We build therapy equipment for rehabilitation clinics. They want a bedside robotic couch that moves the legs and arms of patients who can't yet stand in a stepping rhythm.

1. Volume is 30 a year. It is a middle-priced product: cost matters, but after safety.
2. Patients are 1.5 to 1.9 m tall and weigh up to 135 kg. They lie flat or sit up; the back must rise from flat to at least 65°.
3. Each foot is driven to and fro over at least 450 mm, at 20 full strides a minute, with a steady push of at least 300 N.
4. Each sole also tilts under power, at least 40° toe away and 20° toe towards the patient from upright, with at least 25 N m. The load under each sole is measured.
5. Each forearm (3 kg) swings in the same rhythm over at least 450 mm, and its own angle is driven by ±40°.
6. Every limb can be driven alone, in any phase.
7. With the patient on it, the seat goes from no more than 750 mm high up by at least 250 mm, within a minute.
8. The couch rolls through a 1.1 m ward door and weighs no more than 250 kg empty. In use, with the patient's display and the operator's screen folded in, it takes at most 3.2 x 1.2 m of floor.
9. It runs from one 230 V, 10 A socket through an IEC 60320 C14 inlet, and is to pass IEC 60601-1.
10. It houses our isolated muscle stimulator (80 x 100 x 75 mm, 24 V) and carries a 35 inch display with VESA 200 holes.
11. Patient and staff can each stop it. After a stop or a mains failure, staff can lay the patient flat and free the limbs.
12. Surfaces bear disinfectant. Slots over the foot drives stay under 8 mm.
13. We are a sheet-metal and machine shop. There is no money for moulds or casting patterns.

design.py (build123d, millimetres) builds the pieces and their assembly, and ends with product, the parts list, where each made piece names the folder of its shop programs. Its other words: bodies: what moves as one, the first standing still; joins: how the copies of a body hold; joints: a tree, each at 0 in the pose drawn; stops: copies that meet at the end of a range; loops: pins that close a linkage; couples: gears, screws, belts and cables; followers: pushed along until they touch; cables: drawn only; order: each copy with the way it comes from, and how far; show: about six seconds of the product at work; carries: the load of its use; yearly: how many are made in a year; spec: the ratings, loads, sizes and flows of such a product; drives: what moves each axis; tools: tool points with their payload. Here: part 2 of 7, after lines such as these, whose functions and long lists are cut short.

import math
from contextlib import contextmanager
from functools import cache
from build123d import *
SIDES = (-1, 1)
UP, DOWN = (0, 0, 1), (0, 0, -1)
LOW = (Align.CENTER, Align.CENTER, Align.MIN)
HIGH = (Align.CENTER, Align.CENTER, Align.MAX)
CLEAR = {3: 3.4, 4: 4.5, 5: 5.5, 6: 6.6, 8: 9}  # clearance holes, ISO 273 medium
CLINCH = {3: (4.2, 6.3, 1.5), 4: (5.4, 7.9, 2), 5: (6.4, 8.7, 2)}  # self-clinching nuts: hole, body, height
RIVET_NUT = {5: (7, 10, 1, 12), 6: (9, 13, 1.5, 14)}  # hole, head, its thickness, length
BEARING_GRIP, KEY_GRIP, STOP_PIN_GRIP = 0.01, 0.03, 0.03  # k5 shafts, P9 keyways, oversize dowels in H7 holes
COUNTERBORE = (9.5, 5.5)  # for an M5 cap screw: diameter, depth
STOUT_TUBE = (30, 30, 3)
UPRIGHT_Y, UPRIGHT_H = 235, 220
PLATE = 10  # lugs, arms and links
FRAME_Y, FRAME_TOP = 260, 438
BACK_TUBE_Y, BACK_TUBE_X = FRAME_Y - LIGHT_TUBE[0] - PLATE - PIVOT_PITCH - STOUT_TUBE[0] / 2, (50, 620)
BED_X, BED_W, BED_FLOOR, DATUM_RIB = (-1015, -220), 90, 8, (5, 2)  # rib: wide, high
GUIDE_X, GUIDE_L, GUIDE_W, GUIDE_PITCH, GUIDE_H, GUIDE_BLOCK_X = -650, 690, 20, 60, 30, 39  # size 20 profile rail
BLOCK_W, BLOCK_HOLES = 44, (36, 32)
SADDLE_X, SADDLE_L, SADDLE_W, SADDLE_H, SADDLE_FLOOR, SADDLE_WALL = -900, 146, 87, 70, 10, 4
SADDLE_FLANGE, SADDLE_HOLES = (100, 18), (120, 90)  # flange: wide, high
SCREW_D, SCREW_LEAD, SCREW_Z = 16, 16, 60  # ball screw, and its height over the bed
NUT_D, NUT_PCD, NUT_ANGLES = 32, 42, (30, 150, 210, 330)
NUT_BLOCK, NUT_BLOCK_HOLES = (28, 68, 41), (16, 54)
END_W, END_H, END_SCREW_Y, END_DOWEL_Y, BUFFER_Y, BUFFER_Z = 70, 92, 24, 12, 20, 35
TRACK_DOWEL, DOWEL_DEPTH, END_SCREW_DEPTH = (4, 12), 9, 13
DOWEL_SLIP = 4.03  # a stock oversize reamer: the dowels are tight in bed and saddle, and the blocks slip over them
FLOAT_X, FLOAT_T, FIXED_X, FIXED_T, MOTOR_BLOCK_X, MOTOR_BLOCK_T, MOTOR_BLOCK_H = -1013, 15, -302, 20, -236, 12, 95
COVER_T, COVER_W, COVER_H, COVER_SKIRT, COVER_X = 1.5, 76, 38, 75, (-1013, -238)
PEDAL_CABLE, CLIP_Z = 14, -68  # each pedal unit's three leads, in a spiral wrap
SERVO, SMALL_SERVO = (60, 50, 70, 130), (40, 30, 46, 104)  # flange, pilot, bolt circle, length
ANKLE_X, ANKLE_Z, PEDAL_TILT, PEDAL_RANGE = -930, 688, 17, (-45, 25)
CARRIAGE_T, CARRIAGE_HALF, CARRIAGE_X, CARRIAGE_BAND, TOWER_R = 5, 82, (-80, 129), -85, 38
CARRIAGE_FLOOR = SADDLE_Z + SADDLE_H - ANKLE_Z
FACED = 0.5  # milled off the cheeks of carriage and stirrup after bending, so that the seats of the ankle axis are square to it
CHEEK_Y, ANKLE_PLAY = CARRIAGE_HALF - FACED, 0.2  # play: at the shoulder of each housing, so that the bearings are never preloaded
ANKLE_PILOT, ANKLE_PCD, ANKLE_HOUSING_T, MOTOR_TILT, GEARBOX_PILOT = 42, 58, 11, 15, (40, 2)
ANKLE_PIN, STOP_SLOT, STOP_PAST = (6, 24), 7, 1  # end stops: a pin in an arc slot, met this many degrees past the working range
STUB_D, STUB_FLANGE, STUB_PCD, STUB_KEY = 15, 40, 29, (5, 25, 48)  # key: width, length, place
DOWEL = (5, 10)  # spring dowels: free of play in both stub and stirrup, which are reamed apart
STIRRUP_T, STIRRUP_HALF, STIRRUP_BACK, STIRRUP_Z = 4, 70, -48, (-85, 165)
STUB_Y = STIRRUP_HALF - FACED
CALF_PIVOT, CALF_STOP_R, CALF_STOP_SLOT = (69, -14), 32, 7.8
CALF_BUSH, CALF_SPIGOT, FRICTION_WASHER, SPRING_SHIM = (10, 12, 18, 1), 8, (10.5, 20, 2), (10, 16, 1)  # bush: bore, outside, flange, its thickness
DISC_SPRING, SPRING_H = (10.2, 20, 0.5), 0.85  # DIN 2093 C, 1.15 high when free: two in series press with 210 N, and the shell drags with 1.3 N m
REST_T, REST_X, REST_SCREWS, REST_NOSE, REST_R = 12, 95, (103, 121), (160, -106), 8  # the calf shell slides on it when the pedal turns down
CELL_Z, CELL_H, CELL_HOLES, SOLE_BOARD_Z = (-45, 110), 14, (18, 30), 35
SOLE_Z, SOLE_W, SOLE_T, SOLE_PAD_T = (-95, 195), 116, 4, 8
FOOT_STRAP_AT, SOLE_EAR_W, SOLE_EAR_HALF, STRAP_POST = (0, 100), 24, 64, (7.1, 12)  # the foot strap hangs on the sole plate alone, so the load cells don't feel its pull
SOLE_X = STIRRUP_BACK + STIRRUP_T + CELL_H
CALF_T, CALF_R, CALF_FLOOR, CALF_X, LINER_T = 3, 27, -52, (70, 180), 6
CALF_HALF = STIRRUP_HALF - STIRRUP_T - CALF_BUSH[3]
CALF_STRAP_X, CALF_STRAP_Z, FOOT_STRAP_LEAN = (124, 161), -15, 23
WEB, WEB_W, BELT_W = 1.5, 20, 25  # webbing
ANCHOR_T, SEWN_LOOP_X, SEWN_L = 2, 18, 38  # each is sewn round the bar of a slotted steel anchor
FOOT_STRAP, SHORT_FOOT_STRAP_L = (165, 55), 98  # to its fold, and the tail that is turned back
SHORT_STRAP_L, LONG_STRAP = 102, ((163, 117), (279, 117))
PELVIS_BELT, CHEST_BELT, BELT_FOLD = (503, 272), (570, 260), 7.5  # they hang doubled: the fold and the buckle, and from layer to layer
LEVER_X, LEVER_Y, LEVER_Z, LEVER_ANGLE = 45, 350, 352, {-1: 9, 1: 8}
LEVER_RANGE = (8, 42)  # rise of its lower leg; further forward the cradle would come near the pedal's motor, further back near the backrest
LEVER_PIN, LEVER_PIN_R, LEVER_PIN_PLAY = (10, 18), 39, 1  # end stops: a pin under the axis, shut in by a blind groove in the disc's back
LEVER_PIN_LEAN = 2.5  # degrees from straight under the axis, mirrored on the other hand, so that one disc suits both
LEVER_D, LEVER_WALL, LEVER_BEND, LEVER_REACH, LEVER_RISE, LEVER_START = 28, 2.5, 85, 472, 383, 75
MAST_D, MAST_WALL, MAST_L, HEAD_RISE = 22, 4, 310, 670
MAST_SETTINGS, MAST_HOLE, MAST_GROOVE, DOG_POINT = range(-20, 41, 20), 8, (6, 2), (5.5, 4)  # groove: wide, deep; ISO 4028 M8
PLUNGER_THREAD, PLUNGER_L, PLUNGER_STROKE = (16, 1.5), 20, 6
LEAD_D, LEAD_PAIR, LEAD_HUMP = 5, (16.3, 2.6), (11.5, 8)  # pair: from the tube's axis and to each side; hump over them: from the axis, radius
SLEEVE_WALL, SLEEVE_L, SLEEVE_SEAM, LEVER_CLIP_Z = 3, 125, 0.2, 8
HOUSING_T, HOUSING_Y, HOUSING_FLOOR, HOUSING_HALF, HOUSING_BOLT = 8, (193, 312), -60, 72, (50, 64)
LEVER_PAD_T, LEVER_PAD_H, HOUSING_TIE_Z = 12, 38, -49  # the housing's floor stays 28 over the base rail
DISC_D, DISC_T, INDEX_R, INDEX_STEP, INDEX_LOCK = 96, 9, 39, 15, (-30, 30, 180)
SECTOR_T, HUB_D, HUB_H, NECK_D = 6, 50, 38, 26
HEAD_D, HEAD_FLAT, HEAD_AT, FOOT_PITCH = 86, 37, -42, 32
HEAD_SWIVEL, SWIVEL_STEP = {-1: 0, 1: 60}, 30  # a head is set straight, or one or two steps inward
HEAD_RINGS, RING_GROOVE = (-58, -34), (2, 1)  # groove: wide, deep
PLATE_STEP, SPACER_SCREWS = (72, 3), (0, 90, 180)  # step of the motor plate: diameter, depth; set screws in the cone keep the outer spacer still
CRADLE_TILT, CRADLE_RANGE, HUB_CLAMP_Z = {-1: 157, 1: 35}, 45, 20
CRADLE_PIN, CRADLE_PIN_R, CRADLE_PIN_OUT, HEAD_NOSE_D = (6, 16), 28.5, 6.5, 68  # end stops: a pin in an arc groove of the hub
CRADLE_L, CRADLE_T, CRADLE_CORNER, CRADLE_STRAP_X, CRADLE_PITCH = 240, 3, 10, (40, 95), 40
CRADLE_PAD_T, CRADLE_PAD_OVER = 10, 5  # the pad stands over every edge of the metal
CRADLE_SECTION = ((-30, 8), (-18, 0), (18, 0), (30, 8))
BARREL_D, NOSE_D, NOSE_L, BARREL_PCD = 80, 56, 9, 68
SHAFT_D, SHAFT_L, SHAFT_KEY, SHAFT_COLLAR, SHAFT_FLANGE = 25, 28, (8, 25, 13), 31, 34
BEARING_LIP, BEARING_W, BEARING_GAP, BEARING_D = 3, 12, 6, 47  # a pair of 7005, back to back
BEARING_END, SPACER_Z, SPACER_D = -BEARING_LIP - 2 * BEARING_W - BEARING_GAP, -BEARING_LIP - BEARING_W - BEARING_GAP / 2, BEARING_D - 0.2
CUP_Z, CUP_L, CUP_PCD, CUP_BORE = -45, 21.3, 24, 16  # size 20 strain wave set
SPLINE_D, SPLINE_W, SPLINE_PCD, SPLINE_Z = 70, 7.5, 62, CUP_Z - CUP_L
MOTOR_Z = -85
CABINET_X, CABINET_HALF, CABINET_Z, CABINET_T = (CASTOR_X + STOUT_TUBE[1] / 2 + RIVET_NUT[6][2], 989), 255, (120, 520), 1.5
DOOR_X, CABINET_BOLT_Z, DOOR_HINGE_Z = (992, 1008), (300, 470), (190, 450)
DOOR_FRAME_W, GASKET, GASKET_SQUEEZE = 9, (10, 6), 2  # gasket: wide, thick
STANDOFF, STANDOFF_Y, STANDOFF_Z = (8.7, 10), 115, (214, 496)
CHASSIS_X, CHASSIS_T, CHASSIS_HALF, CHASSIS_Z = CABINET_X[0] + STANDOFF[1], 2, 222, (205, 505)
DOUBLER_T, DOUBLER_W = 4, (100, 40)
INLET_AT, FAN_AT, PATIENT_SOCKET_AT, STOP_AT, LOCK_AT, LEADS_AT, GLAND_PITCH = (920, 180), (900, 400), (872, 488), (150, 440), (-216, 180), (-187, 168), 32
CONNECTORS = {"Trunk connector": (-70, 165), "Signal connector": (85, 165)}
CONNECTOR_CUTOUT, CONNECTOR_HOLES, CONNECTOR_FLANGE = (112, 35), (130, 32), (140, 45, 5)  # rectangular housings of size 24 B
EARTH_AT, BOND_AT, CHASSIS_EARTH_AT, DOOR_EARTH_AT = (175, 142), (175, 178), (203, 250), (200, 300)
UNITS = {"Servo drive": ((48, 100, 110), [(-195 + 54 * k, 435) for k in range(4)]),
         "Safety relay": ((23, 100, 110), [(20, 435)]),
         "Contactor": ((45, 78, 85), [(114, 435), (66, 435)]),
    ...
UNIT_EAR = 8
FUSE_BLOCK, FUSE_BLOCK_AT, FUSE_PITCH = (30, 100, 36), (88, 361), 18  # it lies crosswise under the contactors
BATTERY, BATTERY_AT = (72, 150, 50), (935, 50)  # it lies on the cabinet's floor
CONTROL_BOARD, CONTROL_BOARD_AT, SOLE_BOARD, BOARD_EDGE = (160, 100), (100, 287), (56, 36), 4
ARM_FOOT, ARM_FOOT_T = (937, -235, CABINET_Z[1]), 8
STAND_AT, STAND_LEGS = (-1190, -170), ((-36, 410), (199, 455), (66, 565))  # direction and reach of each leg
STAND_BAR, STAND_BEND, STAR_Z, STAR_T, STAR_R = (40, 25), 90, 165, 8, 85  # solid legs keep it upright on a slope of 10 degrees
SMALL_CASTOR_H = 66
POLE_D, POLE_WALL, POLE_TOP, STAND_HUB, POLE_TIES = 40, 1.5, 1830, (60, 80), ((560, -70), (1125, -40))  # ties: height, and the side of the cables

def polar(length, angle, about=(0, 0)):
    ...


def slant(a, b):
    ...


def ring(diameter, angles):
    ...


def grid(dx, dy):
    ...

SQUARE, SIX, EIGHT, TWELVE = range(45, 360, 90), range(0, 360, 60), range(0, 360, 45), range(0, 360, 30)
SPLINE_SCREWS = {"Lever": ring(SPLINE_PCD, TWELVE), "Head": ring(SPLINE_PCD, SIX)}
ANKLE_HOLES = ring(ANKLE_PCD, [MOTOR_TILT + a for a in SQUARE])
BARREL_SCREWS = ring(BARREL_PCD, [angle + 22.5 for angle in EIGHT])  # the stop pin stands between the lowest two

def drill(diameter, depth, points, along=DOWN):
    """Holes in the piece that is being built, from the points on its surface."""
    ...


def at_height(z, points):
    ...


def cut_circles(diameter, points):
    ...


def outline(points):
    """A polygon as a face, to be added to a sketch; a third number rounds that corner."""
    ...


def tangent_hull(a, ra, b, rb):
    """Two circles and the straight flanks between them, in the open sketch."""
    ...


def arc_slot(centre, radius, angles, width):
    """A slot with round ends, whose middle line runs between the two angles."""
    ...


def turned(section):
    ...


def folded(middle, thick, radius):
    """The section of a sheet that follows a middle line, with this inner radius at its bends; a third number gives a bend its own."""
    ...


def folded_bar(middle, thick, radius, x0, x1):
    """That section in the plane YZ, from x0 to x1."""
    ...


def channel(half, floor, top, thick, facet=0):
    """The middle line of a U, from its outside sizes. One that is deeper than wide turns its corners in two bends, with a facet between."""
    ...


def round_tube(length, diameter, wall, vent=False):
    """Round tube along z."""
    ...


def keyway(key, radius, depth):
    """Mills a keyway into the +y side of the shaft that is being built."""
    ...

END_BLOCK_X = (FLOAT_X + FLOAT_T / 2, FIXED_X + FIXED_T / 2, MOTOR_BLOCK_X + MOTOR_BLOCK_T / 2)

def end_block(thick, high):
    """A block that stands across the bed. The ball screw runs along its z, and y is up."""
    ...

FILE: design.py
def make_motor_block():
    with BuildPart() as block:
        add(end_block(MOTOR_BLOCK_T, MOTOR_BLOCK_H))
        drill(SERVO[1], MOTOR_BLOCK_T, [(0, 0, MOTOR_BLOCK_T)])
        drill(4, MOTOR_BLOCK_T, at_height(MOTOR_BLOCK_T, ring(SERVO[2], SQUARE)))
    return block.part


NUT_Z, NUT_DOWELS = SCREW_Z - GUIDE_H - SADDLE_FLOOR, [(0, side * NUT_BLOCK_HOLES[1] / 2) for side in SIDES]


def make_nut_block():
    long, wide, high = NUT_BLOCK
    with BuildPart() as block:
        with Locations((0, high / 2 - NUT_Z, 0)):
            Box(wide, high, long, align=LOW)
        drill(NUT_D, long, [(0, 0, long)])
        drill(4, 13, at_height(long, ring(NUT_PCD, NUT_ANGLES)))
        places = [(x, high - NUT_Z, long / 2 + z) for z, x in grid(*NUT_BLOCK_HOLES)]
        drill(CLEAR[4], high, places, (0, -1, 0))
        drill(8, 5, places, (0, -1, 0))
        drill(DOWEL_SLIP, DOWEL_DEPTH, [(x, -NUT_Z, long / 2 + z) for z, x in NUT_DOWELS], (0, 1, 0))
    return block.part


GUIDE_SCREWS = [(side * GUIDE_BLOCK_X + x, y) for side in SIDES for x, y in grid(*BLOCK_HOLES)]
SADDLE_SCREWS, SADDLE_RIB = grid(*SADDLE_HOLES), 2.5


def make_saddle():
    with BuildPart() as saddle:
        Box(SADDLE_L, SADDLE_W, SADDLE_H, align=LOW)
        with Locations((0, 0, SADDLE_H)):
            Box(SADDLE_L, *SADDLE_FLANGE, align=HIGH)
        with Locations((0, 0, SADDLE_FLOOR)):
            Box(SADDLE_L, SADDLE_W - 2 * SADDLE_WALL, SADDLE_H, align=LOW, mode=Mode.SUBTRACT)
        with Locations((0, (BLOCK_W + SADDLE_RIB) / 2, 0)):  # the guide blocks lie against it
            Box(SADDLE_L, SADDLE_RIB, SADDLE_RIB, align=HIGH)
        drill(CLEAR[5], SADDLE_FLOOR, at_height(0, GUIDE_SCREWS), UP)
        drill(*COUNTERBORE, at_height(SADDLE_FLOOR, GUIDE_SCREWS))
        drill(4, SADDLE_FLOOR, at_height(0, grid(*NUT_BLOCK_HOLES)), UP)
        drill(TRACK_DOWEL[0], SADDLE_FLOOR, at_height(0, NUT_DOWELS), UP)
        drill(5, 15, at_height(SADDLE_H, SADDLE_SCREWS))
    return saddle.part


COVER_SCREWS = [(x, side * (END_SCREW_Y + 4)) for x in END_BLOCK_X[:2] for side in SIDES]


def make_track_cover():
    with BuildPart() as hood:
        add(folded_bar(channel(COVER_W / 2, COVER_T, COVER_T - COVER_SKIRT, COVER_T), COVER_T, COVER_T, *COVER_X))
        with Locations((FIXED_X, 0, COVER_T - COVER_H)):  # its skirts reach down only beside the coupling
            Box(BED_X[1] - BED_X[0], 2 * COVER_W, COVER_SKIRT, align=(Align.MAX, Align.CENTER, Align.MAX), mode=Mode.SUBTRACT)
        drill(CLEAR[4], COVER_T, at_height(COVER_T, COVER_SCREWS))
    return hood.part


# ---------------------------------------------------------------- pedal units, about the ankle axis

def bent_carriage():
    """As it comes off the press brake."""
    x0, x1 = CARRIAGE_X
    with BuildPart() as body:
        add(folded_bar(channel(CARRIAGE_HALF, CARRIAGE_FLOOR, TOWER_R, CARRIAGE_T, facet=18), CARRIAGE_T, 7, x0, x1))
        with BuildSketch(Plane.XZ):
            add(outline([(x0, CARRIAGE_FLOOR), (x1, CARRIAGE_FLOOR), (x1, CARRIAGE_BAND - 10, 10), (TOWER_R, CARRIAGE_BAND + 5, 20), (TOWER_R, 0),
                         (-TOWER_R, 0), (-TOWER_R, CARRIAGE_BAND + 5, 20), (x0, CARRIAGE_BAND - 20, 10)]))
            Circle(TOWER_R)
            cut_circles(ANKLE_PILOT - 2, [(0, 0)])
        extrude(amount=CARRIAGE_HALF, both=True, mode=Mode.INTERSECT)
        drill(CLEAR[5], CARRIAGE_T, [(SADDLE_X - ANKLE_X + x, y, CARRIAGE_FLOOR) for x, y in SADDLE_SCREWS], UP)
        drill(CLEAR[5], CARRIAGE_T, [(x, 0, CARRIAGE_FLOOR) for x in REST_SCREWS], UP)
    return body.part


def make_carriage():
    with BuildPart() as body:
        add(bent_carriage())
        with Locations(*[(0, side * CARRIAGE_HALF, 0) for side in SIDES]):
            Box(3 * TOWER_R, 2 * FACED, 2 * TOWER_R, mode=Mode.SUBTRACT)
        holes = ((ANKLE_PILOT, [(0, 0)]), (CLINCH[5][0], ANKLE_HOLES), (ANKLE_PIN[0] + 0.2, ring(ANKLE_PCD, [MOTOR_TILT])), (5, [(0, CLIP_Z)]))
        for diameter, places in holes:  # in line through both cheeks
            drill(diameter, 2 * CARRIAGE_HALF, [(x, -CARRIAGE_HALF, z) for x, z in places], (0, 1, 0))
    return body.part


def make_calf_rest():
    """With y up. At any angle of the pedal it holds the calf shell clear of the carriage and of the track's cover."""
    floor, end = CARRIAGE_FLOOR + CARRIAGE_T, CARRIAGE_X[1]
    with BuildPart() as rest:
        with BuildSketch():
            add(outline([(REST_X, floor), (end, floor), (REST_NOSE[0] + REST_R, REST_NOSE[1] - REST_R, REST_R), (REST_NOSE[0] + REST_R, REST_NOSE[1] + REST_R, REST_R),
                         (REST_NOSE[0] - REST_R, REST_NOSE[1] + REST_R, REST_R), (REST_X, floor + 20, REST_R)]))
        extrude(amount=REST_T / 2, both=True)
        drill(5, 15, [(x, floor, 0) for x in REST_SCREWS], (0, 1, 0))
    return rest.part


ANKLE_SEAT = 6  # the seat of a 6002 bearing ends this far outside the carriage's cheek
ANKLE_BORE = 32  # H7: the outer ring may slide
ANKLE_HOUSING = [(ANKLE_BORE / 2, -4, 0.5), (ANKLE_PILOT / 2 - 0.02, -4, 0.5), (ANKLE_PILOT / 2 - 0.02, 0), (TOWER_R - 2, 0, 0.5), (TOWER_R - 2, ANKLE_HOUSING_T, 1),
                 (GEARBOX_PILOT[0] / 2, ANKLE_HOUSING_T, 0.5), (GEARBOX_PILOT[0] / 2, ANKLE_HOUSING_T - GEARBOX_PILOT[1] - 0.2),
                 (14, ANKLE_HOUSING_T - GEARBOX_PILOT[1] - 0.2, 0.5), (14, ANKLE_SEAT), (ANKLE_BORE / 2, ANKLE_SEAT)]


def make_ankle_housing():
    with BuildPart() as housing:  # with its screws sunk, the two carriages pass 27 apart
        add(turned(ANKLE_HOUSING))
        places = at_height(ANKLE_HOUSING_T, ring(ANKLE_PCD, SQUARE))
        drill(CLEAR[5], ANKLE_HOUSING_T, places)
        drill(*COUNTERBORE, places)
        drill(ANKLE_PIN[0], ANKLE_HOUSING_T, [(ANKLE_PCD / 2, 0, ANKLE_HOUSING_T)])
    return housing.part


STUB_SHOULDER = CHEEK_Y + ANKLE_SEAT - ANKLE_PLAY - 9 - STUB_Y
STUB_PILOT, STUB_FLANGE_T, STUB_DOWELS = 12, 4, ring(STUB_PCD, (0, 180))


def stub_section(length):
    seat = (STUB_D + BEARING_GRIP) / 2
    return [(0, -3), (STUB_PILOT / 2 - 0.03, -3, 0.5), (STUB_PILOT / 2 - 0.03, 0), (STUB_FLANGE / 2, 0, 0.3), (STUB_FLANGE / 2, STUB_FLANGE_T, 0.3), (9.5, STUB_FLANGE_T),
            (9.5, STUB_SHOULDER), (seat, STUB_SHOULDER), (seat, length, 1), (0, length)]


IDLE_STUB, DRIVE_STUB = stub_section(22), stub_section(70)


def make_idle_stub():
    with BuildPart() as stub:
        add(turned(IDLE_STUB))
        drill(CLEAR[4], STUB_FLANGE_T, at_height(0, ring(STUB_PCD, SQUARE)), UP)
    return stub.part


def make_drive_stub():
    with BuildPart() as stub:
        add(turned(DRIVE_STUB))
        drill(CLEAR[4], STUB_FLANGE_T, at_height(0, ring(STUB_PCD, SQUARE)), UP)
        drill(DOWEL[0], STUB_FLANGE_T, at_height(0, STUB_DOWELS), UP)
        keyway(STUB_KEY, STUB_D / 2, 3)
    return stub.part


CELL_SCREWS = [(way * y, z) for z, way in zip(CELL_Z, SIDES) for y in CELL_HOLES]
SOLE_BOARD_HOLES = [(side * (SOLE_BOARD[0] / 2 - BOARD_EDGE), SOLE_BOARD_Z) for side in SIDES]
SOLE_LEAD_Z, SOLE_LEAD_HOLE = 72, 10
STIRRUP_NUTS = ring(STUB_PCD, SQUARE)
CALF_NUTS = [(CALF_STOP_R, 0), *[(x, CALF_STRAP_Z) for x in CALF_STRAP_X]]


def bent_stirrup():
    """As it comes off the press brake; x points out of the sole and z to the toe."""
    back, (z0, z1), (px, pz) = STIRRUP_BACK, STIRRUP_Z, CALF_PIVOT
    with BuildPart() as stirrup:
        with BuildSketch(Plane.XY.offset(z0)):
            add(folded([(x, y) for y, x in channel(STIRRUP_HALF, back, px + 50, STIRRUP_T, facet=14)], STIRRUP_T, 5))
        extrude(amount=z1 - z0, dir=UP)
        with BuildSketch(Plane.XZ):
            add(outline([(back, z0), (back + 30, z0, 8), (px + 15, pz - 46, 20), (px + 48, pz - 34, 14), (px + 48, pz + 12, 14), (px + 15, pz + 28, 20),
                         (10, 50, 30), (back + 38, 105, 20), (back + 30, z1, 8), (back, z1)]))
            cut_circles(STUB_PILOT, [(0, 0)])
            cut_circles(DOWEL[0], STUB_DOWELS)
            cut_circles(CLINCH[4][0], STIRRUP_NUTS)
            cut_circles(CALF_BUSH[1], [CALF_PIVOT])
            add(arc_slot(CALF_PIVOT, CALF_STOP_R, PEDAL_RANGE, CALF_STOP_SLOT), mode=Mode.SUBTRACT)  # for the calf shell's stop screw
            add(arc_slot((0, 0), ANKLE_PCD / 2, [MOTOR_TILT + angle for angle in PEDAL_RANGE], STOP_SLOT), mode=Mode.SUBTRACT)  # for the ankle's stop pin
        extrude(amount=STIRRUP_HALF, both=True, mode=Mode.INTERSECT)
        drill(CLEAR[5], STIRRUP_T, [(back, y, z) for y, z in CELL_SCREWS], (1, 0, 0))
        drill(3, STIRRUP_T, [(back, y, z) for y, z in SOLE_BOARD_HOLES], (1, 0, 0))
        drill(SOLE_LEAD_HOLE, STIRRUP_T, [(back, 0, SOLE_LEAD_Z)], (1, 0, 0))
    return stirrup.part


STUB_SEAT = STUB_FLANGE + 2


def make_stirrup():
    with BuildPart() as stirrup:
        add(bent_stirrup())
        for side in SIDES:
            drill(STUB_SEAT, FACED, [(0, side * STUB_Y, 0)], (0, side, 0))
    return stirrup.part


def sole_ears():
    x, z = FOOT_STRAP_AT[0] - SOLE_X, FOOT_STRAP_AT[1]
    with BuildPart() as ears:
        with BuildSketch(Plane.XY.offset(z)):
            add(folded([(a, b) for b, a in channel(SOLE_EAR_HALF, 0, x + SOLE_EAR_W / 2, SOLE_T)], SOLE_T, SOLE_T))
        extrude(amount=SOLE_EAR_W / 2, both=True)
        fillet(ears.edges().filter_by(Axis.Y).group_by(Axis.X)[-1], 10)
        drill(STRAP_POST[0], 2 * SOLE_EAR_HALF, [(x, -SOLE_EAR_HALF, z)], (0, 1, 0))
    return ears.part


def make_sole_plate():
    z0, z1 = SOLE_Z
    with BuildPart() as plate:
        with BuildSketch(Plane.XZ):  # the lip holds the heel
            add(folded([(SOLE_T / 2, z1), (SOLE_T / 2, z0 - SOLE_T / 2), (32, z0 - SOLE_T / 2)], SOLE_T, 5))
        extrude(amount=SOLE_W / 2, both=True)
        fillet(plate.edges().filter_by(Axis.X).group_by(Axis.Z)[-1], 25)
        with Locations(*[(0, side * SOLE_EAR_HALF, FOOT_STRAP_AT[1]) for side in SIDES]):  # reliefs beside the ears' bends
            Box(3 * SOLE_T, 6 * SOLE_T, SOLE_EAR_W + 2 * SOLE_T, mode=Mode.SUBTRACT)
        add(sole_ears())
        drill(CLEAR[5], SOLE_T, [(0, -y, z) for y, z in CELL_SCREWS], (1, 0, 0))
    return plate.part


def make_sole_pad():
    z0, z1 = SOLE_Z[0] + 6, SOLE_Z[1]
    with BuildPart() as pad:
        with BuildSketch():
            add(outline([(-SOLE_W / 2, z0, 3), (SOLE_W / 2, z0, 3), (SOLE_W / 2, z1, 25), (-SOLE_W / 2, z1, 25)]))
        extrude(amount=SOLE_PAD_T)
    return pad.part


def make_calf_shell():
    x0, x1 = CALF_X
    with BuildPart() as shell:
        add(folded_bar(channel(CALF_HALF, CALF_FLOOR, 20, CALF_T), CALF_T, CALF_R, -20, x1))
        with BuildSketch(Plane.XZ):
            Circle(18)
            add(outline([(0, -18), (x0, -18, 3), (x0, CALF_FLOOR), (x1, CALF_FLOOR), (x1, -6, 8), (x0, -6, 30), (0, 18)]))
            cut_circles(CALF_SPIGOT, [(0, 0)])
            cut_circles(CLINCH[4][0], CALF_NUTS)
        extrude(amount=CALF_HALF, both=True, mode=Mode.INTERSECT)
    return shell.part


JOURNAL_L, JOURNAL_HEAD = STIRRUP_HALF - CALF_HALF + FRICTION_WASHER[2] + SPRING_SHIM[2] + 2 * SPRING_H, 2
CALF_JOURNAL = [(CLEAR[5] / 2, 0.3 - CALF_T), (CALF_SPIGOT / 2 - 0.02, 0.3 - CALF_T, 0.3), (CALF_SPIGOT / 2 - 0.02, 0), (CALF_BUSH[0] / 2 - 0.03, 0), (CALF_BUSH[0] / 2 - 0.03, JOURNAL_L),
                (FRICTION_WASHER[1] / 2, JOURNAL_L), (FRICTION_WASHER[1] / 2, JOURNAL_L + JOURNAL_HEAD, 0.5), (CLEAR[5] / 2, JOURNAL_L + JOURNAL_HEAD)]


def make_calf_journal():
    return turned(CALF_JOURNAL)  # it is clamped to the calf shell, and turns in the stirrup's bush


LINER_HALF, LINER_TOP = CALF_HALF - CALF_T, 4


def make_calf_liner():
    return folded_bar(channel(LINER_HALF, CALF_FLOOR + CALF_T, LINER_TOP, LINER_T), LINER_T, CALF_R - LINER_T, CALF_X[0] - 5, CALF_X[1] + 5)


# ---------------------------------------------------------------- straps: they run along x from their anchor's screw, and lie on z = 0

def sewn_eye(x, way):
    """An end that is turned back round a bar at x, and sewn down on that side of it with a box stitch."""
    z, mean, opening, crest, lap = WEB / 2, 1.5 * WEB, 4, 8, 18
    reach = mean / math.tan(math.radians(opening / 2))
    tail = [(SEWN_L, z + WEB + 0.05), (lap, z + WEB + 0.05), polar(reach + crest, opening, (-reach, z)), (-reach, z, WEB)]
    return [(x + way * along, *rest) for along, *rest in tail]


def strap(width, *run):
    """Its near end is sewn round its anchor."""
    with BuildPart() as band:
        with BuildSketch(Plane.XZ):
            add(folded([*sewn_eye(SEWN_LOOP_X, 1), *run], WEB, 15))
        extrude(amount=width / 2, both=True)
    return band.part


STRAP_FREE = (SEWN_LOOP_X + SEWN_L + 14, WEB / 2)


def make_long_calf_strap():
    return strap(WEB_W, STRAP_FREE, *LONG_STRAP)


def make_short_calf_strap():
    return strap(WEB_W, *reversed(sewn_eye(SHORT_STRAP_L, -1)))


def make_foot_strap():
    (fold, tail), z = FOOT_STRAP, WEB / 2
    return strap(WEB_W, (fold, z, 2), (fold, z - BELT_FOLD, 2), (fold - tail, z - BELT_FOLD))


def make_short_foot_strap():
    return strap(WEB_W, *reversed(sewn_eye(SHORT_FOOT_STRAP_L, -1)))


STRAP_Y = BACK_TUBE_Y + STOUT_TUBE[0] / 2 + RIVET_NUT[5][2]
PELVIS_OUT, BELT_TAIL = FRAME_Y + 10 - STRAP_Y, 70


def doubled(belt, z):
    """A belt's free end is threaded through its half of the buckle, which is parked on the belt itself."""
    fold, buckle = belt
    return (fold, z, 2), (fold, z + BELT_FOLD, 2), (buckle - BELT_TAIL, z + BELT_FOLD)


def make_pelvis_strap():
    return strap(BELT_W, STRAP_FREE, (220, PELVIS_OUT), *doubled(PELVIS_BELT, PELVIS_OUT))  # a pair gives 1630; backrest and a patient of 135 kg take 1300


def make_chest_strap():
    return strap(BELT_W, *doubled(CHEST_BELT, WEB / 2))


# ---------------------------------------------------------------- the drive cartridge, along z with its nose on z = 0

CIRCLIP_GROOVE, CIRCLIP_SLOT = 49.5, 1.85  # DIN 472, 47
BARREL_END, BARREL_SEAT = SPLINE_Z - 3, BEARING_D - 0.02  # N7
BARREL_BORE = [(20.5, 0, 0.5), (20.5, -BEARING_LIP), (BARREL_SEAT / 2, -BEARING_LIP), (BARREL_SEAT / 2, BEARING_END), (CIRCLIP_GROOVE / 2, BEARING_END),
               (CIRCLIP_GROOVE / 2, BEARING_END - CIRCLIP_SLOT), (BARREL_SEAT / 2, BEARING_END - CIRCLIP_SLOT), (BARREL_SEAT / 2, CUP_Z + 3, 1), (27, CUP_Z + 3),
               (27, SPLINE_Z), (SPLINE_D / 2, SPLINE_Z), (SPLINE_D / 2, BARREL_END, 0.5)]
LEVER_BARREL = BARREL_BORE + [(BARREL_D / 2, BARREL_END, 0.5), (BARREL_D / 2, -NOSE_L, 0.5), (NOSE_D / 2, -NOSE_L), (NOSE_D / 2, 0, 0.5)]
HEAD_BARREL = BARREL_BORE + [(HEAD_D / 2, BARREL_END, 1), (HEAD_D / 2, -28), (HEAD_D / 2 - 2, -19), (HEAD_NOSE_D / 2, -3), (HEAD_NOSE_D / 2, 0, 0.5)]


def make_lever_barrel():
    with BuildPart() as barrel:
        add(turned(LEVER_BARREL))
        drill(3, 11, at_height(SPLINE_Z, SPLINE_SCREWS["Lever"]), UP)
        drill(5, 13, at_height(-NOSE_L, BARREL_SCREWS))
    return barrel.part


def make_head_barrel():
    with BuildPart() as barrel:
        add(turned(HEAD_BARREL))
        with Locations(*[(0, 0, z) for z in HEAD_RINGS]):
            add(washer(HEAD_D - 2 * RING_GROOVE[1], HEAD_D + 2, RING_GROOVE[0]), mode=Mode.SUBTRACT)
        drill(CRADLE_PIN[0], CRADLE_PIN[1] - CRADLE_PIN_OUT + 2, at_height(0, ring(2 * CRADLE_PIN_R, CRADLE_TILT.values())))  # one for each hand
        with Locations((0, -HEAD_FLAT, HEAD_AT)):  # seat of the mast
            Box(HEAD_D, HEAD_D, 3 * HEAD_D, align=(Align.CENTER, Align.MAX, Align.CENTER), mode=Mode.SUBTRACT)
        drill(3, 11, at_height(SPLINE_Z, SPLINE_SCREWS["Head"]), UP)
        drill(5, 11, [(side * FOOT_PITCH / 2, -HEAD_FLAT, HEAD_AT) for side in SIDES], (0, 1, 0))
        for angle in SPACER_SCREWS:
            drill(4, HEAD_D / 2, [(0, 0, SPACER_Z)], (*polar(1, angle), 0))
    return barrel.part


SPLINE_BACK = SPLINE_Z - SPLINE_W


def motor_plate_section(pilot, rim):
    return [(pilot / 2, MOTOR_Z, 0.5), *rim, (BARREL_D / 2, BARREL_END - 0.5, 0.5), (SPLINE_D / 2, BARREL_END - 0.5, 0.5), (SPLINE_D / 2, SPLINE_BACK),
            (26.5, SPLINE_BACK), (26.5, SPLINE_BACK - 2), (pilot / 2, SPLINE_BACK - 2)]


LEVER_MOTOR_PLATE = motor_plate_section(SERVO[1], [(BARREL_D / 2, MOTOR_Z, 1)])
HEAD_MOTOR_PLATE = motor_plate_section(SMALL_SERVO[1], [(PLATE_STEP[0] / 2, MOTOR_Z, 0.5), (PLATE_STEP[0] / 2, MOTOR_Z + PLATE_STEP[1]), (BARREL_D / 2, MOTOR_Z + PLATE_STEP[1], 1)])
PLATE_SINK = 3.5


def motor_plate(section, screws, servo, depth):
    with BuildPart() as plate:
        add(turned(section))
        drill(CLEAR[3], SPLINE_BACK - MOTOR_Z, at_height(MOTOR_Z, screws), UP)
        drill(6, PLATE_SINK, at_height(MOTOR_Z, screws), UP)
        drill(4, depth, at_height(MOTOR_Z, ring(servo[2], SQUARE)), UP)
    return plate.part


def make_lever_motor_plate():
    return motor_plate(LEVER_MOTOR_PLATE, SPLINE_SCREWS["Lever"], SERVO, 9)


def make_head_motor_plate():
    return motor_plate(HEAD_MOTOR_PLATE, SPLINE_SCREWS["Head"], SMALL_SERVO, SPLINE_BACK - MOTOR_Z)


OUTPUT_SHAFT = [(0, CUP_Z - 3), (CUP_BORE / 2 - 0.01, CUP_Z - 3, 0.5), (CUP_BORE / 2 - 0.01, CUP_Z), (SHAFT_FLANGE / 2, CUP_Z, 0.3),
                (SHAFT_FLANGE / 2, BEARING_END - 2, 0.3), (SHAFT_COLLAR / 2, BEARING_END - 2), (SHAFT_COLLAR / 2, BEARING_END),
                ((SHAFT_D + BEARING_GRIP) / 2, BEARING_END), ((SHAFT_D + BEARING_GRIP) / 2, SHAFT_L, 1), (0, SHAFT_L)]


def make_output_shaft():
    with BuildPart() as shaft:
        add(turned(OUTPUT_SHAFT))
        drill(5, 9, at_height(CUP_Z, ring(CUP_PCD, EIGHT)), UP)
        drill(8, 22, [(0, 0, SHAFT_L)])
        keyway(SHAFT_KEY, SHAFT_D / 2, 4)
    return shaft.part


def spacer_section(bore, outside):
    return [(bore / 2, 0, 0.3), (outside / 2, 0, 0.3), (outside / 2, BEARING_GAP, 0.3), (bore / 2, BEARING_GAP, 0.3)]

# The two spacers of a drive are ground together, equal within 0.005, so that its bearings keep their preload
INNER_SPACER, OUTER_SPACER = spacer_section(SHAFT_D + 0.2, SHAFT_COLLAR), spacer_section(41, SPACER_D)


def make_inner_spacer():
    return turned(INNER_SPACER)


def make_outer_spacer():
    return turned(OUTER_SPACER)


HUB_BORE, HUB_END, DISC_Z, DISC_BOSS, CRADLE_SEAT = SHAFT_D + 0.04, SHAFT_L + 1, 3, 36, 42
HUB_WASHER, HUB_WASHER_Z = (9, 28, 3), 33  # DIN 440
HUB_FACE, HUB_GROOVE_Z = 1.5, CRADLE_PIN_OUT + 1
HUB_KEYWAY = (SHAFT_KEY[0], SHAFT_D / 2 + 3.3)  # DIN 6885


def hub_keyway(end):
    with Locations((0, 0, -BEARING_LIP)):
        Box(*HUB_KEYWAY, end + BEARING_LIP, align=(Align.CENTER, Align.MIN, Align.MIN), mode=Mode.SUBTRACT)


HUB_NOSE = [(HUB_BORE / 2, -BEARING_LIP, 0.5), (SHAFT_COLLAR / 2, -BEARING_LIP), (SHAFT_COLLAR / 2, -2), (DISC_BOSS / 2 + 2, -2)]
INDEX_DISC = HUB_NOSE + [(DISC_BOSS / 2 + 2, DISC_Z), (DISC_D / 2, DISC_Z, 0.5), (DISC_D / 2, DISC_Z + DISC_T, 0.5), (DISC_BOSS / 2, DISC_Z + DISC_T), (DISC_BOSS / 2, HUB_END, 0.5),
                         (HUB_BORE / 2, HUB_END, 0.5)]
CRADLE_HUB = HUB_NOSE + [(DISC_BOSS / 2 + 2, HUB_FACE), (HEAD_NOSE_D / 2, HUB_FACE, 0.5), (HEAD_NOSE_D / 2, 9), (27, 15), (27, 25), (25, 30), (25, CRADLE_SEAT, 0.5),
                         (HUB_WASHER[1] / 2 + 0.5, CRADLE_SEAT, 0.5), (HUB_WASHER[1] / 2 + 0.5, HUB_WASHER_Z), (HUB_BORE / 2, HUB_WASHER_Z)]


GROOVE_PAST = STOP_PAST - math.degrees(LEVER_PIN_PLAY / 2 / LEVER_PIN_R)
DISC_GROOVE = (270 + LEVER_PIN_LEAN - LEVER_RANGE[1] - GROOVE_PAST, 270 + LEVER_PIN_LEAN - LEVER_RANGE[0] + GROOVE_PAST)
DISC_GROOVE_W, DISC_GROOVE_Z = LEVER_PIN[0] + LEVER_PIN_PLAY, LEVER_PIN[1] - NOSE_L + LEVER_PIN_PLAY


def make_index_disc():
    with BuildPart() as disc:  # its row of holes takes the sector of either hand; its rim is unbroken, and runs 4 from the cheek
        add(turned(INDEX_DISC))
        hub_keyway(HUB_END)
        angles = [angle for angle in range(0, 360, INDEX_STEP) if not DISC_GROOVE[0] - INDEX_STEP < angle < DISC_GROOVE[1] + INDEX_STEP]
        drill(5, DISC_T, at_height(DISC_Z, ring(2 * INDEX_R, angles)), UP)
        extrude(arc_slot((0, 0), LEVER_PIN_R, DISC_GROOVE, DISC_GROOVE_W), amount=DISC_GROOVE_Z, dir=UP, mode=Mode.SUBTRACT)
    return disc.part


def make_cradle_hub():
    with BuildPart() as hub:
        add(turned(CRADLE_HUB))
        hub_keyway(CRADLE_SEAT)
        extrude(arc_slot((0, 0), CRADLE_PIN_R, both(CRADLE_RANGE), STOP_SLOT), amount=HUB_GROOVE_Z, dir=UP, mode=Mode.SUBTRACT)
        drill(6, HEAD_NOSE_D / 2, [(0, 0, HUB_CLAMP_Z)], (1, 0, 0))
        drill(5, 13, at_height(CRADLE_SEAT, ring(CRADLE_PITCH, (0, 180))))
    return hub.part


# ---------------------------------------------------------------- arm levers

def make_outer_cheek():
    """The cheeks of the lever's housing lie about its axis, with y up."""
    half = HOUSING_HALF
    with BuildPart() as cheek:
        with BuildSketch():
            add(outline([(-half, HOUSING_FLOOR, 3), (half, HOUSING_FLOOR, 3), (half, -30, 20), (34, 46, 20), (-34, 46, 20), (-half, -30, 20)]))
            cut_circles(NOSE_D + 0.3, [(0, 0)])
            cut_circles(CLEAR[5], BARREL_SCREWS)
            cut_circles(LEVER_PIN[0], [polar(LEVER_PIN_R, 270 + LEVER_PIN_LEAN)])
        extrude(amount=HOUSING_T)
    return cheek.part


def make_inner_cheek():
    half, top = HOUSING_HALF, HOUSING_BOLT[1] + LEVER_PAD_H / 2
    with BuildPart() as cheek:
        with BuildSketch():
            add(outline([(-half, HOUSING_FLOOR, 3), (half, HOUSING_FLOOR, 3), (half, top, 12), (-half, top, 12)]))
            cut_circles(BARREL_D + 4, [(0, 0)])
            cut_circles(CLEAR[8], [(side * HOUSING_BOLT[0], HOUSING_BOLT[1]) for side in SIDES])
        extrude(amount=PLATE)
        drill(4, 11, [(-half, LEVER_CLIP_Z, PLATE / 2)], (1, 0, 0))  # for the clip of the lever's leads
    return cheek.part


HOUSING_GAP = (HOUSING_Y[0] + PLATE, HOUSING_Y[1] - HOUSING_T)


def make_housing_floor():
    with BuildPart() as floor:
        Box(2 * HOUSING_HALF - 6, HOUSING_GAP[1] - HOUSING_GAP[0], HOUSING_T, align=LOW)
    return floor.part


SECTOR_HOLES = range(135, 226, INDEX_STEP)


def make_sector():
    """x points along the lever."""
    with BuildPart() as sector:
        with BuildSketch():
            Circle(HUB_D / 2 + 4)
            for angle in INDEX_LOCK[:2]:
                tangent_hull((0, 0), 14, polar(INDEX_R, angle), 8)
            with BuildLine(mode=Mode.PRIVATE) as rim:
                CenterArc((0, 0), INDEX_R, SECTOR_HOLES[0], SECTOR_HOLES[-1] - SECTOR_HOLES[0])
            SlotArc(rim.wire(), 16)
            tangent_hull((0, 0), 20, (-INDEX_R + 8, 0), 12)
            cut_circles(DISC_BOSS + 0.3, [(0, 0)])
            cut_circles(CLEAR[5], ring(2 * INDEX_R, [*INDEX_LOCK[:2], *SECTOR_HOLES]))
        extrude(amount=SECTOR_T)
    return sector.part


NECK_Z = LEVER_Y - HOUSING_Y[1] + HOUSING_T - NOSE_L - DISC_Z - DISC_T - SECTOR_T
HUB_RECESS = HUB_END - DISC_Z - DISC_T - SECTOR_T + 0.5
LEVER_HUB = [(DISC_BOSS / 2 + 0.05, 0, 0.5), (HUB_D / 2, 0), (HUB_D / 2, HUB_H - 3), (HUB_D / 2 - 5, HUB_H + 2), (11, HUB_H + 5), (CLEAR[8] / 2, HUB_H + 5),
             (CLEAR[8] / 2, HUB_RECESS), (DISC_BOSS / 2 + 0.05, HUB_RECESS)]
NECK_START = 20


def make_lever_hub():
    with BuildPart() as hub:
        add(turned(LEVER_HUB))
        drill(NECK_D, HUB_D / 2 - NECK_START, [(HUB_D / 2, 0, NECK_Z)], (-1, 0, 0))
    return hub.part


SOCKET_D, SOCKET_END, SOCKET_PINS, PIN_D = 40, 130, (90, 115), 6
LEVER_SOCKET = [(0, NECK_START), (NECK_D / 2 - 0.05, NECK_START, 1), (NECK_D / 2 - 0.05, LEVER_START - 20), (SOCKET_D / 2, LEVER_START - 8), (SOCKET_D / 2, SOCKET_END, 2),
                (LEVER_D / 2 + 0.1, SOCKET_END, 1), (LEVER_D / 2 + 0.1, LEVER_START), (0, LEVER_START)]


def make_lever_socket():
    with BuildPart() as socket:
        add(turned(LEVER_SOCKET))
        drill(PIN_D, SOCKET_D, [(SOCKET_D / 2, 0, z) for z in SOCKET_PINS], (-1, 0, 0))
    return socket.part


def make_lever_tube():
    with BuildPart() as tube:
        with BuildLine(Plane.XZ) as path:
            FilletPolyline((-LEVER_START, 0), (-LEVER_REACH, 0), (-LEVER_REACH, LEVER_RISE), radius=LEVER_BEND)
        with BuildSketch(Plane.YZ.offset(-LEVER_START)):
            Circle(LEVER_D / 2)
            Circle(LEVER_D / 2 - LEVER_WALL, mode=Mode.SUBTRACT)
        sweep(path=path.line)
        drill(PIN_D, LEVER_D + 2, [(-x, -LEVER_D / 2 - 1, 0) for x in SOCKET_PINS], (0, 1, 0))
    return tube.part


def lead_wrap(wall, length):
    """A band round the lever's tube and the two leads on its +x side."""
    with BuildPart() as band:
        for grown, mode in ((wall, Mode.ADD), (0, Mode.SUBTRACT)):
            with BuildSketch():
                tangent_hull((0, 0), LEVER_D / 2 + grown, (LEAD_HUMP[0], 0), LEAD_HUMP[1] + grown)
            extrude(amount=length / 2, both=True, mode=mode)
    return band.part


SLEEVE_FLANK = math.degrees(math.acos((LEVER_D / 2 - LEAD_HUMP[1]) / LEAD_HUMP[0]))  # the way that its flat sides face


def make_lever_sleeve():
    with BuildPart() as sleeve:  # a sheet that is wrapped on, with its seam in one flank
        add(lead_wrap(SLEEVE_WALL, SLEEVE_L))
        with Locations(Pos(LEAD_HUMP[0] / 2, 0) * Rot(0, 0, -SLEEVE_FLANK)):
            Box(LEVER_D, SLEEVE_SEAM, SLEEVE_L, align=(Align.MIN, Align.CENTER, Align.CENTER), mode=Mode.SUBTRACT)
    return sleeve.part


def make_lever_tie():
    with BuildPart() as tie:
        add(lead_wrap(1.2, 3.6))
        block((sum(LEAD_HUMP) + 0.5, sum(LEAD_HUMP) + 5), both(3.2), both(3), 1)
    return tie.part


COLLAR_D, COLLAR_Z, PLUNGER_Z, GUIDE_SCREW_Z = 42, (-10, 36), 22, 12
MAST_COLLAR = [(LEVER_D / 2 + 0.1, COLLAR_Z[0], 1), (COLLAR_D / 2, COLLAR_Z[0], 2), (COLLAR_D / 2, COLLAR_Z[1], 2), (MAST_D / 2 + 0.1, COLLAR_Z[1], 1), (MAST_D / 2 + 0.1, 0),
               (LEVER_D / 2 + 0.1, 0)]
FOOT_T, FOOT_NECK = 6, 22
MAST_MIDDLE = HEAD_RISE - HEAD_FLAT - FOOT_NECK - MAST_L / 2 - LEVER_RISE  # over the end of the lever's tube
MAST_TRAVEL = (MAST_SETTINGS[0], MAST_SETTINGS[-1])
MAST_GUIDE = (MAST_GROOVE[0], MAST_TRAVEL[1] - MAST_TRAVEL[0] + DOG_POINT[0], GUIDE_SCREW_Z - MAST_MIDDLE - sum(MAST_TRAVEL) / 2)


def make_mast_collar():
    with BuildPart() as collar:
        add(turned(MAST_COLLAR))
        drill(PLUNGER_THREAD[0], COLLAR_D / 2, [(0, 0, PLUNGER_Z)], (1, 0, 0))
        drill(8, COLLAR_D / 2, [(0, 0, GUIDE_SCREW_Z)], (-1, 0, 0))
    return collar.part


def make_mast():
    """The plunger's pin takes weight and twist in one of its holes; the guide screw in its groove keeps it in the collar while the pin is drawn."""
    with BuildPart() as mast:
        add(round_tube(MAST_L, MAST_D, MAST_WALL))
        drill(MAST_HOLE, MAST_D / 2, [(0, 0, PLUNGER_Z - MAST_MIDDLE - setting) for setting in MAST_SETTINGS], (0, -1, 0))
        keyway(MAST_GUIDE, MAST_D / 2, MAST_GROOVE[1])
    return mast.part


HEAD_FOOT = [(0, 0), (22, 0, 0.5), (22, -FOOT_T, 0.5), (MAST_D / 2, -FOOT_T), (MAST_D / 2, -FOOT_NECK), (MAST_D / 2 - MAST_WALL - 0.1, -FOOT_NECK),
             (MAST_D / 2 - MAST_WALL - 0.1, -FOOT_NECK - 14, 1), (0, -FOOT_NECK - 14)]


def make_head_foot():
    with BuildPart() as foot:
        add(turned(HEAD_FOOT))
        angles = [half + k * SWIVEL_STEP for half in (0, 180) for k in (-1, 0, 1)]
        drill(CLEAR[5], FOOT_T, at_height(0, ring(FOOT_PITCH, angles)))  # two opposite ones set the head's swivel
    return foot.part


def sheet_corners(sheet, thick):
    """The short edges at the four corners of a sheet that is folded along x."""
    return sheet.edges().filter_by(lambda edge: abs(edge.length - thick) < 0.001).sort_by(lambda edge: abs(edge.center().Y))[-4:]


def make_cradle():
    line = [(y, z + CRADLE_T / 2) for y, z in CRADLE_SECTION]
    with BuildPart() as cradle:
        add(folded_bar(line, CRADLE_T, 6, -CRADLE_L / 2, CRADLE_L / 2))
        fillet(sheet_corners(cradle, CRADLE_T), CRADLE_CORNER)
        drill(CLEAR[5], CRADLE_T, at_height(0, ring(CRADLE_PITCH, (0, 180))), UP)
        drill(CLINCH[4][0], CRADLE_T, [(x, 0, 0) for x in CRADLE_STRAP_X], UP)
    return cradle.part


def make_cradle_pad():
    root, tip = CRADLE_SECTION[2:]
    lean, over, end = slant(root, tip), (CRADLE_T + CRADLE_PAD_T) / 2, CRADLE_L / 2 + CRADLE_PAD_OVER
    wing = [(root[0] - over * math.tan(math.radians(lean / 2)), over), polar(over, lean + 90, polar(CRADLE_PAD_OVER, lean, tip))]
    line = [(side * y, z - CRADLE_T / 2) for side in SIDES for y, z in wing[::side]]
    with BuildPart() as pad:
        add(folded_bar(line, CRADLE_PAD_T, CRADLE_PAD_T, -end, end))
        fillet(sheet_corners(pad, CRADLE_PAD_T), CRADLE_CORNER)
        drill(10, CRADLE_PAD_T, at_height(0, ring(CRADLE_PITCH, (0, 180))), UP)  # room for the heads of the cradle's screws
    return pad.part


def make_wrist_loop():
    """It goes one and a half times round the empty cradle, and closes on itself; its screw only keeps it from being lost."""
    z, lap, r = -WEB / 2, WEB + 0.2, 15
    line = [(-18, 50), (36, 50), (36, z), (-36, z), (-36, 50 + lap), (36 + lap, 50 + lap, r + lap), (36 + lap, z - lap, r + lap), (9, z - lap)]
    with BuildPart() as loop:
        add(folded_bar(line, WEB, r, -WEB_W / 2, WEB_W / 2))
        drill(CLEAR[4], WEB, [(0, 0, 0)])
    return loop.part


def make_wrist_strap():
    """An open strap: it comes over the cradle's upper edge and hangs down in front."""
    z, drop, slip = -WEB / 2, 225, math.tan(math.radians(12))
    with BuildPart() as strap:
        add(folded_bar([(-32, z), (36, z), (36, 24), (-drop, 24)], WEB, 7, -drop, WEB_W))
        with BuildSketch(Plane.XY.offset(10)):
            Rectangle(3 * drop, 3 * drop)
            add(outline([(WEB_W / 2, 50), (-WEB_W / 2, 50), (-WEB_W / 2, 24), (-WEB_W / 2 - (drop + 18) * slip, 6 - drop),
                         (WEB_W / 2 - (drop + 20) * slip, 2 - drop), (WEB_W / 2, 22)]), mode=Mode.SUBTRACT)
        extrude(amount=20, mode=Mode.SUBTRACT)
        with BuildSketch(Plane.XY.offset(10)):
            Rectangle(3 * drop, 3 * drop)
            Rectangle(WEB_W, 100, mode=Mode.SUBTRACT)
        extrude(amount=-20, mode=Mode.SUBTRACT)
        drill(CLEAR[4], WEB, [(0, 0, 0)])
    return strap.part


# ---------------------------------------------------------------- cabinet, built where it stands

CABINET_BOLTS = [(side * UPRIGHT_Y, z) for side in SIDES for z in CABINET_BOLT_Z]
ARM_BOLTS = [(ARM_FOOT[0] + side * 20, ARM_FOOT[1]) for side in SIDES]
INLET_CUTOUT, INLET_PITCH, FAN_PITCH = (27.5, 47.5), 40, 105  # IEC 60320 C14 with switch and fuse; 120 mm fan


def make_cabinet_shell():
    t = CABINET_T
    with BuildPart() as shell:
        add(folded_bar(channel(CABINET_HALF, CABINET_Z[1], CABINET_Z[0], t), t, t, *CABINET_X))
        drill(CLEAR[6], t, at_height(CABINET_Z[1], ARM_BOLTS))
        with BuildSketch(Plane.XZ.offset(-CABINET_HALF)):  # the far side
            with Locations(INLET_AT):
                RectangleRounded(*INLET_CUTOUT, 1.5)
                with GridLocations(INLET_PITCH, 1, 2, 1):
                    Circle(CLEAR[3] / 2)
            with Locations(FAN_AT):
                with GridLocations(FAN_PITCH, FAN_PITCH, 2, 2):
                    Circle(CLEAR[4] / 2)
                with GridLocations(1, 10, 1, 9):
                    SlotOverall(88, 6)
            with Locations(PATIENT_SOCKET_AT):
                Circle(PATIENT_SOCKET_D / 2 + 0.1)
        extrude(amount=t, mode=Mode.SUBTRACT)
    return shell.part


def make_doubler():
    x, end = ARM_FOOT[0], CABINET_HALF - 2 * CABINET_T - 0.5
    half = [(DOUBLER_W[0] / 2, -end, 3), (DOUBLER_W[0] / 2, DOUBLER_W[0] - end, 50), (DOUBLER_W[1] / 2, end, 3)]
    with BuildPart() as plate:  # under the cabinet's top; it tapers as the moment of the monitor arm falls
        with BuildSketch():
            add(outline([(x + side * w, y, radius) for side in SIDES for w, y, radius in half[::side]]))
            cut_circles(CLEAR[6], ARM_BOLTS)
        extrude(amount=DOUBLER_T)
    return plate.part


GLAND_D, STUD_D, PATIENT_SOCKET_D = 16, 5, 14
GLANDS = [(LEADS_AT[0] + column * GLAND_PITCH, LEADS_AT[1] + row * GLAND_PITCH / 2) for column in (-1, 0, 1) for row in SIDES]
CHASSIS_BOLTS = [(side * STANDOFF_Y, z) for side in SIDES for z in STANDOFF_Z]


def make_cabinet_back():
    t, x, z = CABINET_T, CABINET_X[0], CABINET_Z[0]
    with BuildPart() as back:  # back and floor
        with BuildSketch(Plane.XZ):
            add(folded([(x + t / 2, CABINET_Z[1] - t), (x + t / 2, z + t / 2), (CABINET_X[1], z + t / 2)], t, t))
        extrude(amount=CABINET_HALF - t, both=True)
        fillet(back.edges().filter_by(Axis.X).group_by(Axis.Z)[-1], 2)
        drill(CLEAR[6], t, [(x, y, height) for y, height in CABINET_BOLTS], (1, 0, 0))
        drill(STANDOFF[0], t, [(x, y, height) for y, height in CHASSIS_BOLTS], (1, 0, 0))
        drill(STUD_D, t, [(x, *EARTH_AT), (x, *BOND_AT)], (1, 0, 0))
        with BuildSketch(Plane.YZ.offset(x)):
            with Locations(*CONNECTORS.values()):
                RectangleRounded(*CONNECTOR_CUTOUT, 2)
                with GridLocations(*CONNECTOR_HOLES, 2, 2):
                    Circle(CLINCH[4][0] / 2)
        extrude(amount=t, mode=Mode.SUBTRACT)
        drill(CLINCH[4][0], t, at_height(z, unit_screws(BATTERY, [BATTERY_AT])), UP)
        drill(GLAND_D + 0.2, t, [(x, y, height) for y, height in GLANDS], (1, 0, 0))
        with BuildSketch(Plane.XY.offset(z)):  # the air comes in here
            with Locations((x + 150, -130)):
                with GridLocations(1, 12, 1, 11):
                    SlotOverall(110, 6)
        extrude(amount=t, mode=Mode.SUBTRACT)
    return back.part


def make_cabinet_door():
    t, (x0, x1), (z0, z1), relief = CABINET_T, DOOR_X, CABINET_Z, 2 * CABINET_T + 1
    middle = (z0 + z1) / 2
    with BuildPart() as door:
        with BuildSketch(Plane.XY.offset(z0 + relief)):
            add(folded([(x, y) for y, x in channel(CABINET_HALF, x1, x0, t)], t, t))
        extrude(amount=z1 - z0 - 2 * relief, dir=UP)
        with BuildSketch(Plane.XZ):
            add(folded([(x, middle + z) for z, x in channel(z1 - middle, x1, x0, t)], t, t))
        extrude(amount=CABINET_HALF - relief, both=True)
        drill(22.3, t, [(x1, *STOP_AT)], (-1, 0, 0))
        drill(STUD_D, t, [(x1, *DOOR_EARTH_AT)], (-1, 0, 0))
        with BuildSketch(Plane.YZ.offset(x1)):  # the lock's barrel has two flats
            with Locations(LOCK_AT):
                Circle(9.6)
                Rectangle(20, 16.2, mode=Mode.INTERSECT)
        extrude(amount=-t, mode=Mode.SUBTRACT)
    return door.part


CABINET_INSIDE = (2 * (CABINET_HALF - CABINET_T), CABINET_Z[1] - CABINET_Z[0] - 2 * CABINET_T)
DOORWAY, LIP_R = [size - 2 * DOOR_FRAME_W for size in CABINET_INSIDE], 2
LIP_H = DOOR_X[1] - CABINET_T - GASKET[1] + GASKET_SQUEEZE - CABINET_X[1]


def make_door_frame():
    with BuildPart() as frame:  # the lock's cam catches behind it
        with BuildSketch():
            RectangleRounded(*CABINET_INSIDE, CABINET_T)
            RectangleRounded(*DOORWAY, LIP_R, mode=Mode.SUBTRACT)
        extrude(amount=CABINET_T)
    return frame.part


def make_door_lip():
    """One of two halves, which meet at the sides."""
    wide, high = [size / 2 + CABINET_T for size in DOORWAY]
    return folded_bar(channel(wide, -high, 0, CABINET_T), CABINET_T, LIP_R, 0, LIP_H)


def make_door_gasket():
    wide, thick = GASKET
    with BuildPart() as gasket:  # closed-cell EPDM
        with BuildSketch():
            RectangleRounded(*[size + CABINET_T + wide for size in DOORWAY], wide / 2 + LIP_R)
            RectangleRounded(*[size + CABINET_T - wide for size in DOORWAY], LIP_R, mode=Mode.SUBTRACT)
        extrude(amount=thick)
    return gasket.part


def unit_screws(size, places):
    return [(y, z + side * (size[1] / 2 + UNIT_EAR - 3)) for y, z in places for side in SIDES]


FUSE_SCREWS = [(y, z) for z, y in unit_screws(FUSE_BLOCK, [FUSE_BLOCK_AT[::-1]])]


def board_holes(size, about=(0, 0)):
    """At the corners and in the middle of the long edges."""
    return [(about[0] + i * (size[0] / 2 - BOARD_EDGE), about[1] + j * (size[1] / 2 - BOARD_EDGE)) for i in (-1, 0, 1) for j in SIDES]


CHASSIS_NUTS = {3: board_holes(CONTROL_BOARD, CONTROL_BOARD_AT), 4: [place for size, places in UNITS.values() for place in unit_screws(size, places)] + FUSE_SCREWS}


def make_chassis_plate():
    with BuildPart() as plate:
        with BuildSketch():
            with Locations((0, sum(CHASSIS_Z) / 2)):
                RectangleRounded(2 * CHASSIS_HALF, CHASSIS_Z[1] - CHASSIS_Z[0], 5)
            cut_circles(CLEAR[6], CHASSIS_BOLTS)
            cut_circles(STUD_D, [CHASSIS_EARTH_AT])
            with Locations(CONTROL_BOARD_AT):  # room for the pins under the board
                RectangleRounded(*[size - 6 * BOARD_EDGE for size in CONTROL_BOARD], 8, mode=Mode.SUBTRACT)
            for d, places in CHASSIS_NUTS.items():
                cut_circles(CLINCH[d][0], places)
        extrude(amount=CHASSIS_T)
    return plate.part


PCB = 1.6


def make_control_board():
    with BuildPart() as board:
        with BuildSketch():
            Rectangle(*CONTROL_BOARD)
            cut_circles(3.2, board_holes(CONTROL_BOARD))
        extrude(amount=PCB)
    return board.part


def make_sole_board():
    with BuildPart() as board:
        with BuildSketch():
            Rectangle(*SOLE_BOARD)
            cut_circles(3.2, [(y, 0) for y, z in SOLE_BOARD_HOLES])
        extrude(amount=PCB)
    return board.part


# ---------------------------------------------------------------- display stand, about its pole

LEG_ROOT, LEG_TIP, STEM_IN = 35, 75, 25


def stand_leg_line(reach):
    high, low = STAR_Z - STAND_BAR[1] / 2, SMALL_CASTOR_H + STAND_BAR[1] / 2
    return [(LEG_ROOT, high), (STAR_R + 20, high), (reach - LEG_TIP, low), (reach, low)]


def stand_leg(reach):
    line = stand_leg_line(reach)
    with BuildPart() as leg:
        with BuildLine(Plane.XZ) as path:
            FilletPolyline(*line, radius=STAND_BEND)
        with BuildSketch(Plane((line[0][0], 0, line[0][1]), x_dir=(0, 1, 0), z_dir=(1, 0, 0))):
            RectangleRounded(*STAND_BAR, 2)
        sweep(path=path.line)
        drill(10, STAND_BAR[1], [(reach - STEM_IN, 0, SMALL_CASTOR_H)], UP)  # for the castor's stem
    return leg.part


def make_front_stand_leg():
    return stand_leg(STAND_LEGS[0][1])


def make_rear_stand_leg():
    return stand_leg(STAND_LEGS[1][1])


def make_far_stand_leg():
    return stand_leg(STAND_LEGS[2][1])


def make_star_plate():
    with BuildPart() as star:
        with BuildSketch():
            Circle(STAND_HUB[0] / 2 + 8)
            for angle, reach in STAND_LEGS:
                tangent_hull((0, 0), 28, polar(STAR_R - 14, angle), 14)
            cut_circles(20, [(0, 0)])
        extrude(amount=STAR_T)
    return star.part


HUB_SCREWS = (25, 60)
STAND_SLEEVE = [(POLE_D / 2 + 0.15, 0, 0.5), (STAND_HUB[0] / 2, 0, 0.5), (STAND_HUB[0] / 2, STAND_HUB[1], 3), (POLE_D / 2 + 0.15, STAND_HUB[1], 1)]


def make_stand_hub():
    with BuildPart() as hub:
        add(turned(STAND_SLEEVE))
        drill(8, 12, [(STAND_HUB[0] / 2, 0, z) for z in HUB_SCREWS], (-1, 0, 0))
    return hub.part


POLE_L = POLE_TOP - STAR_Z - STAR_T


def make_pole():
    return round_tube(POLE_L, POLE_D, POLE_WALL)


RIB_T, RIB_HALF = 6, 80
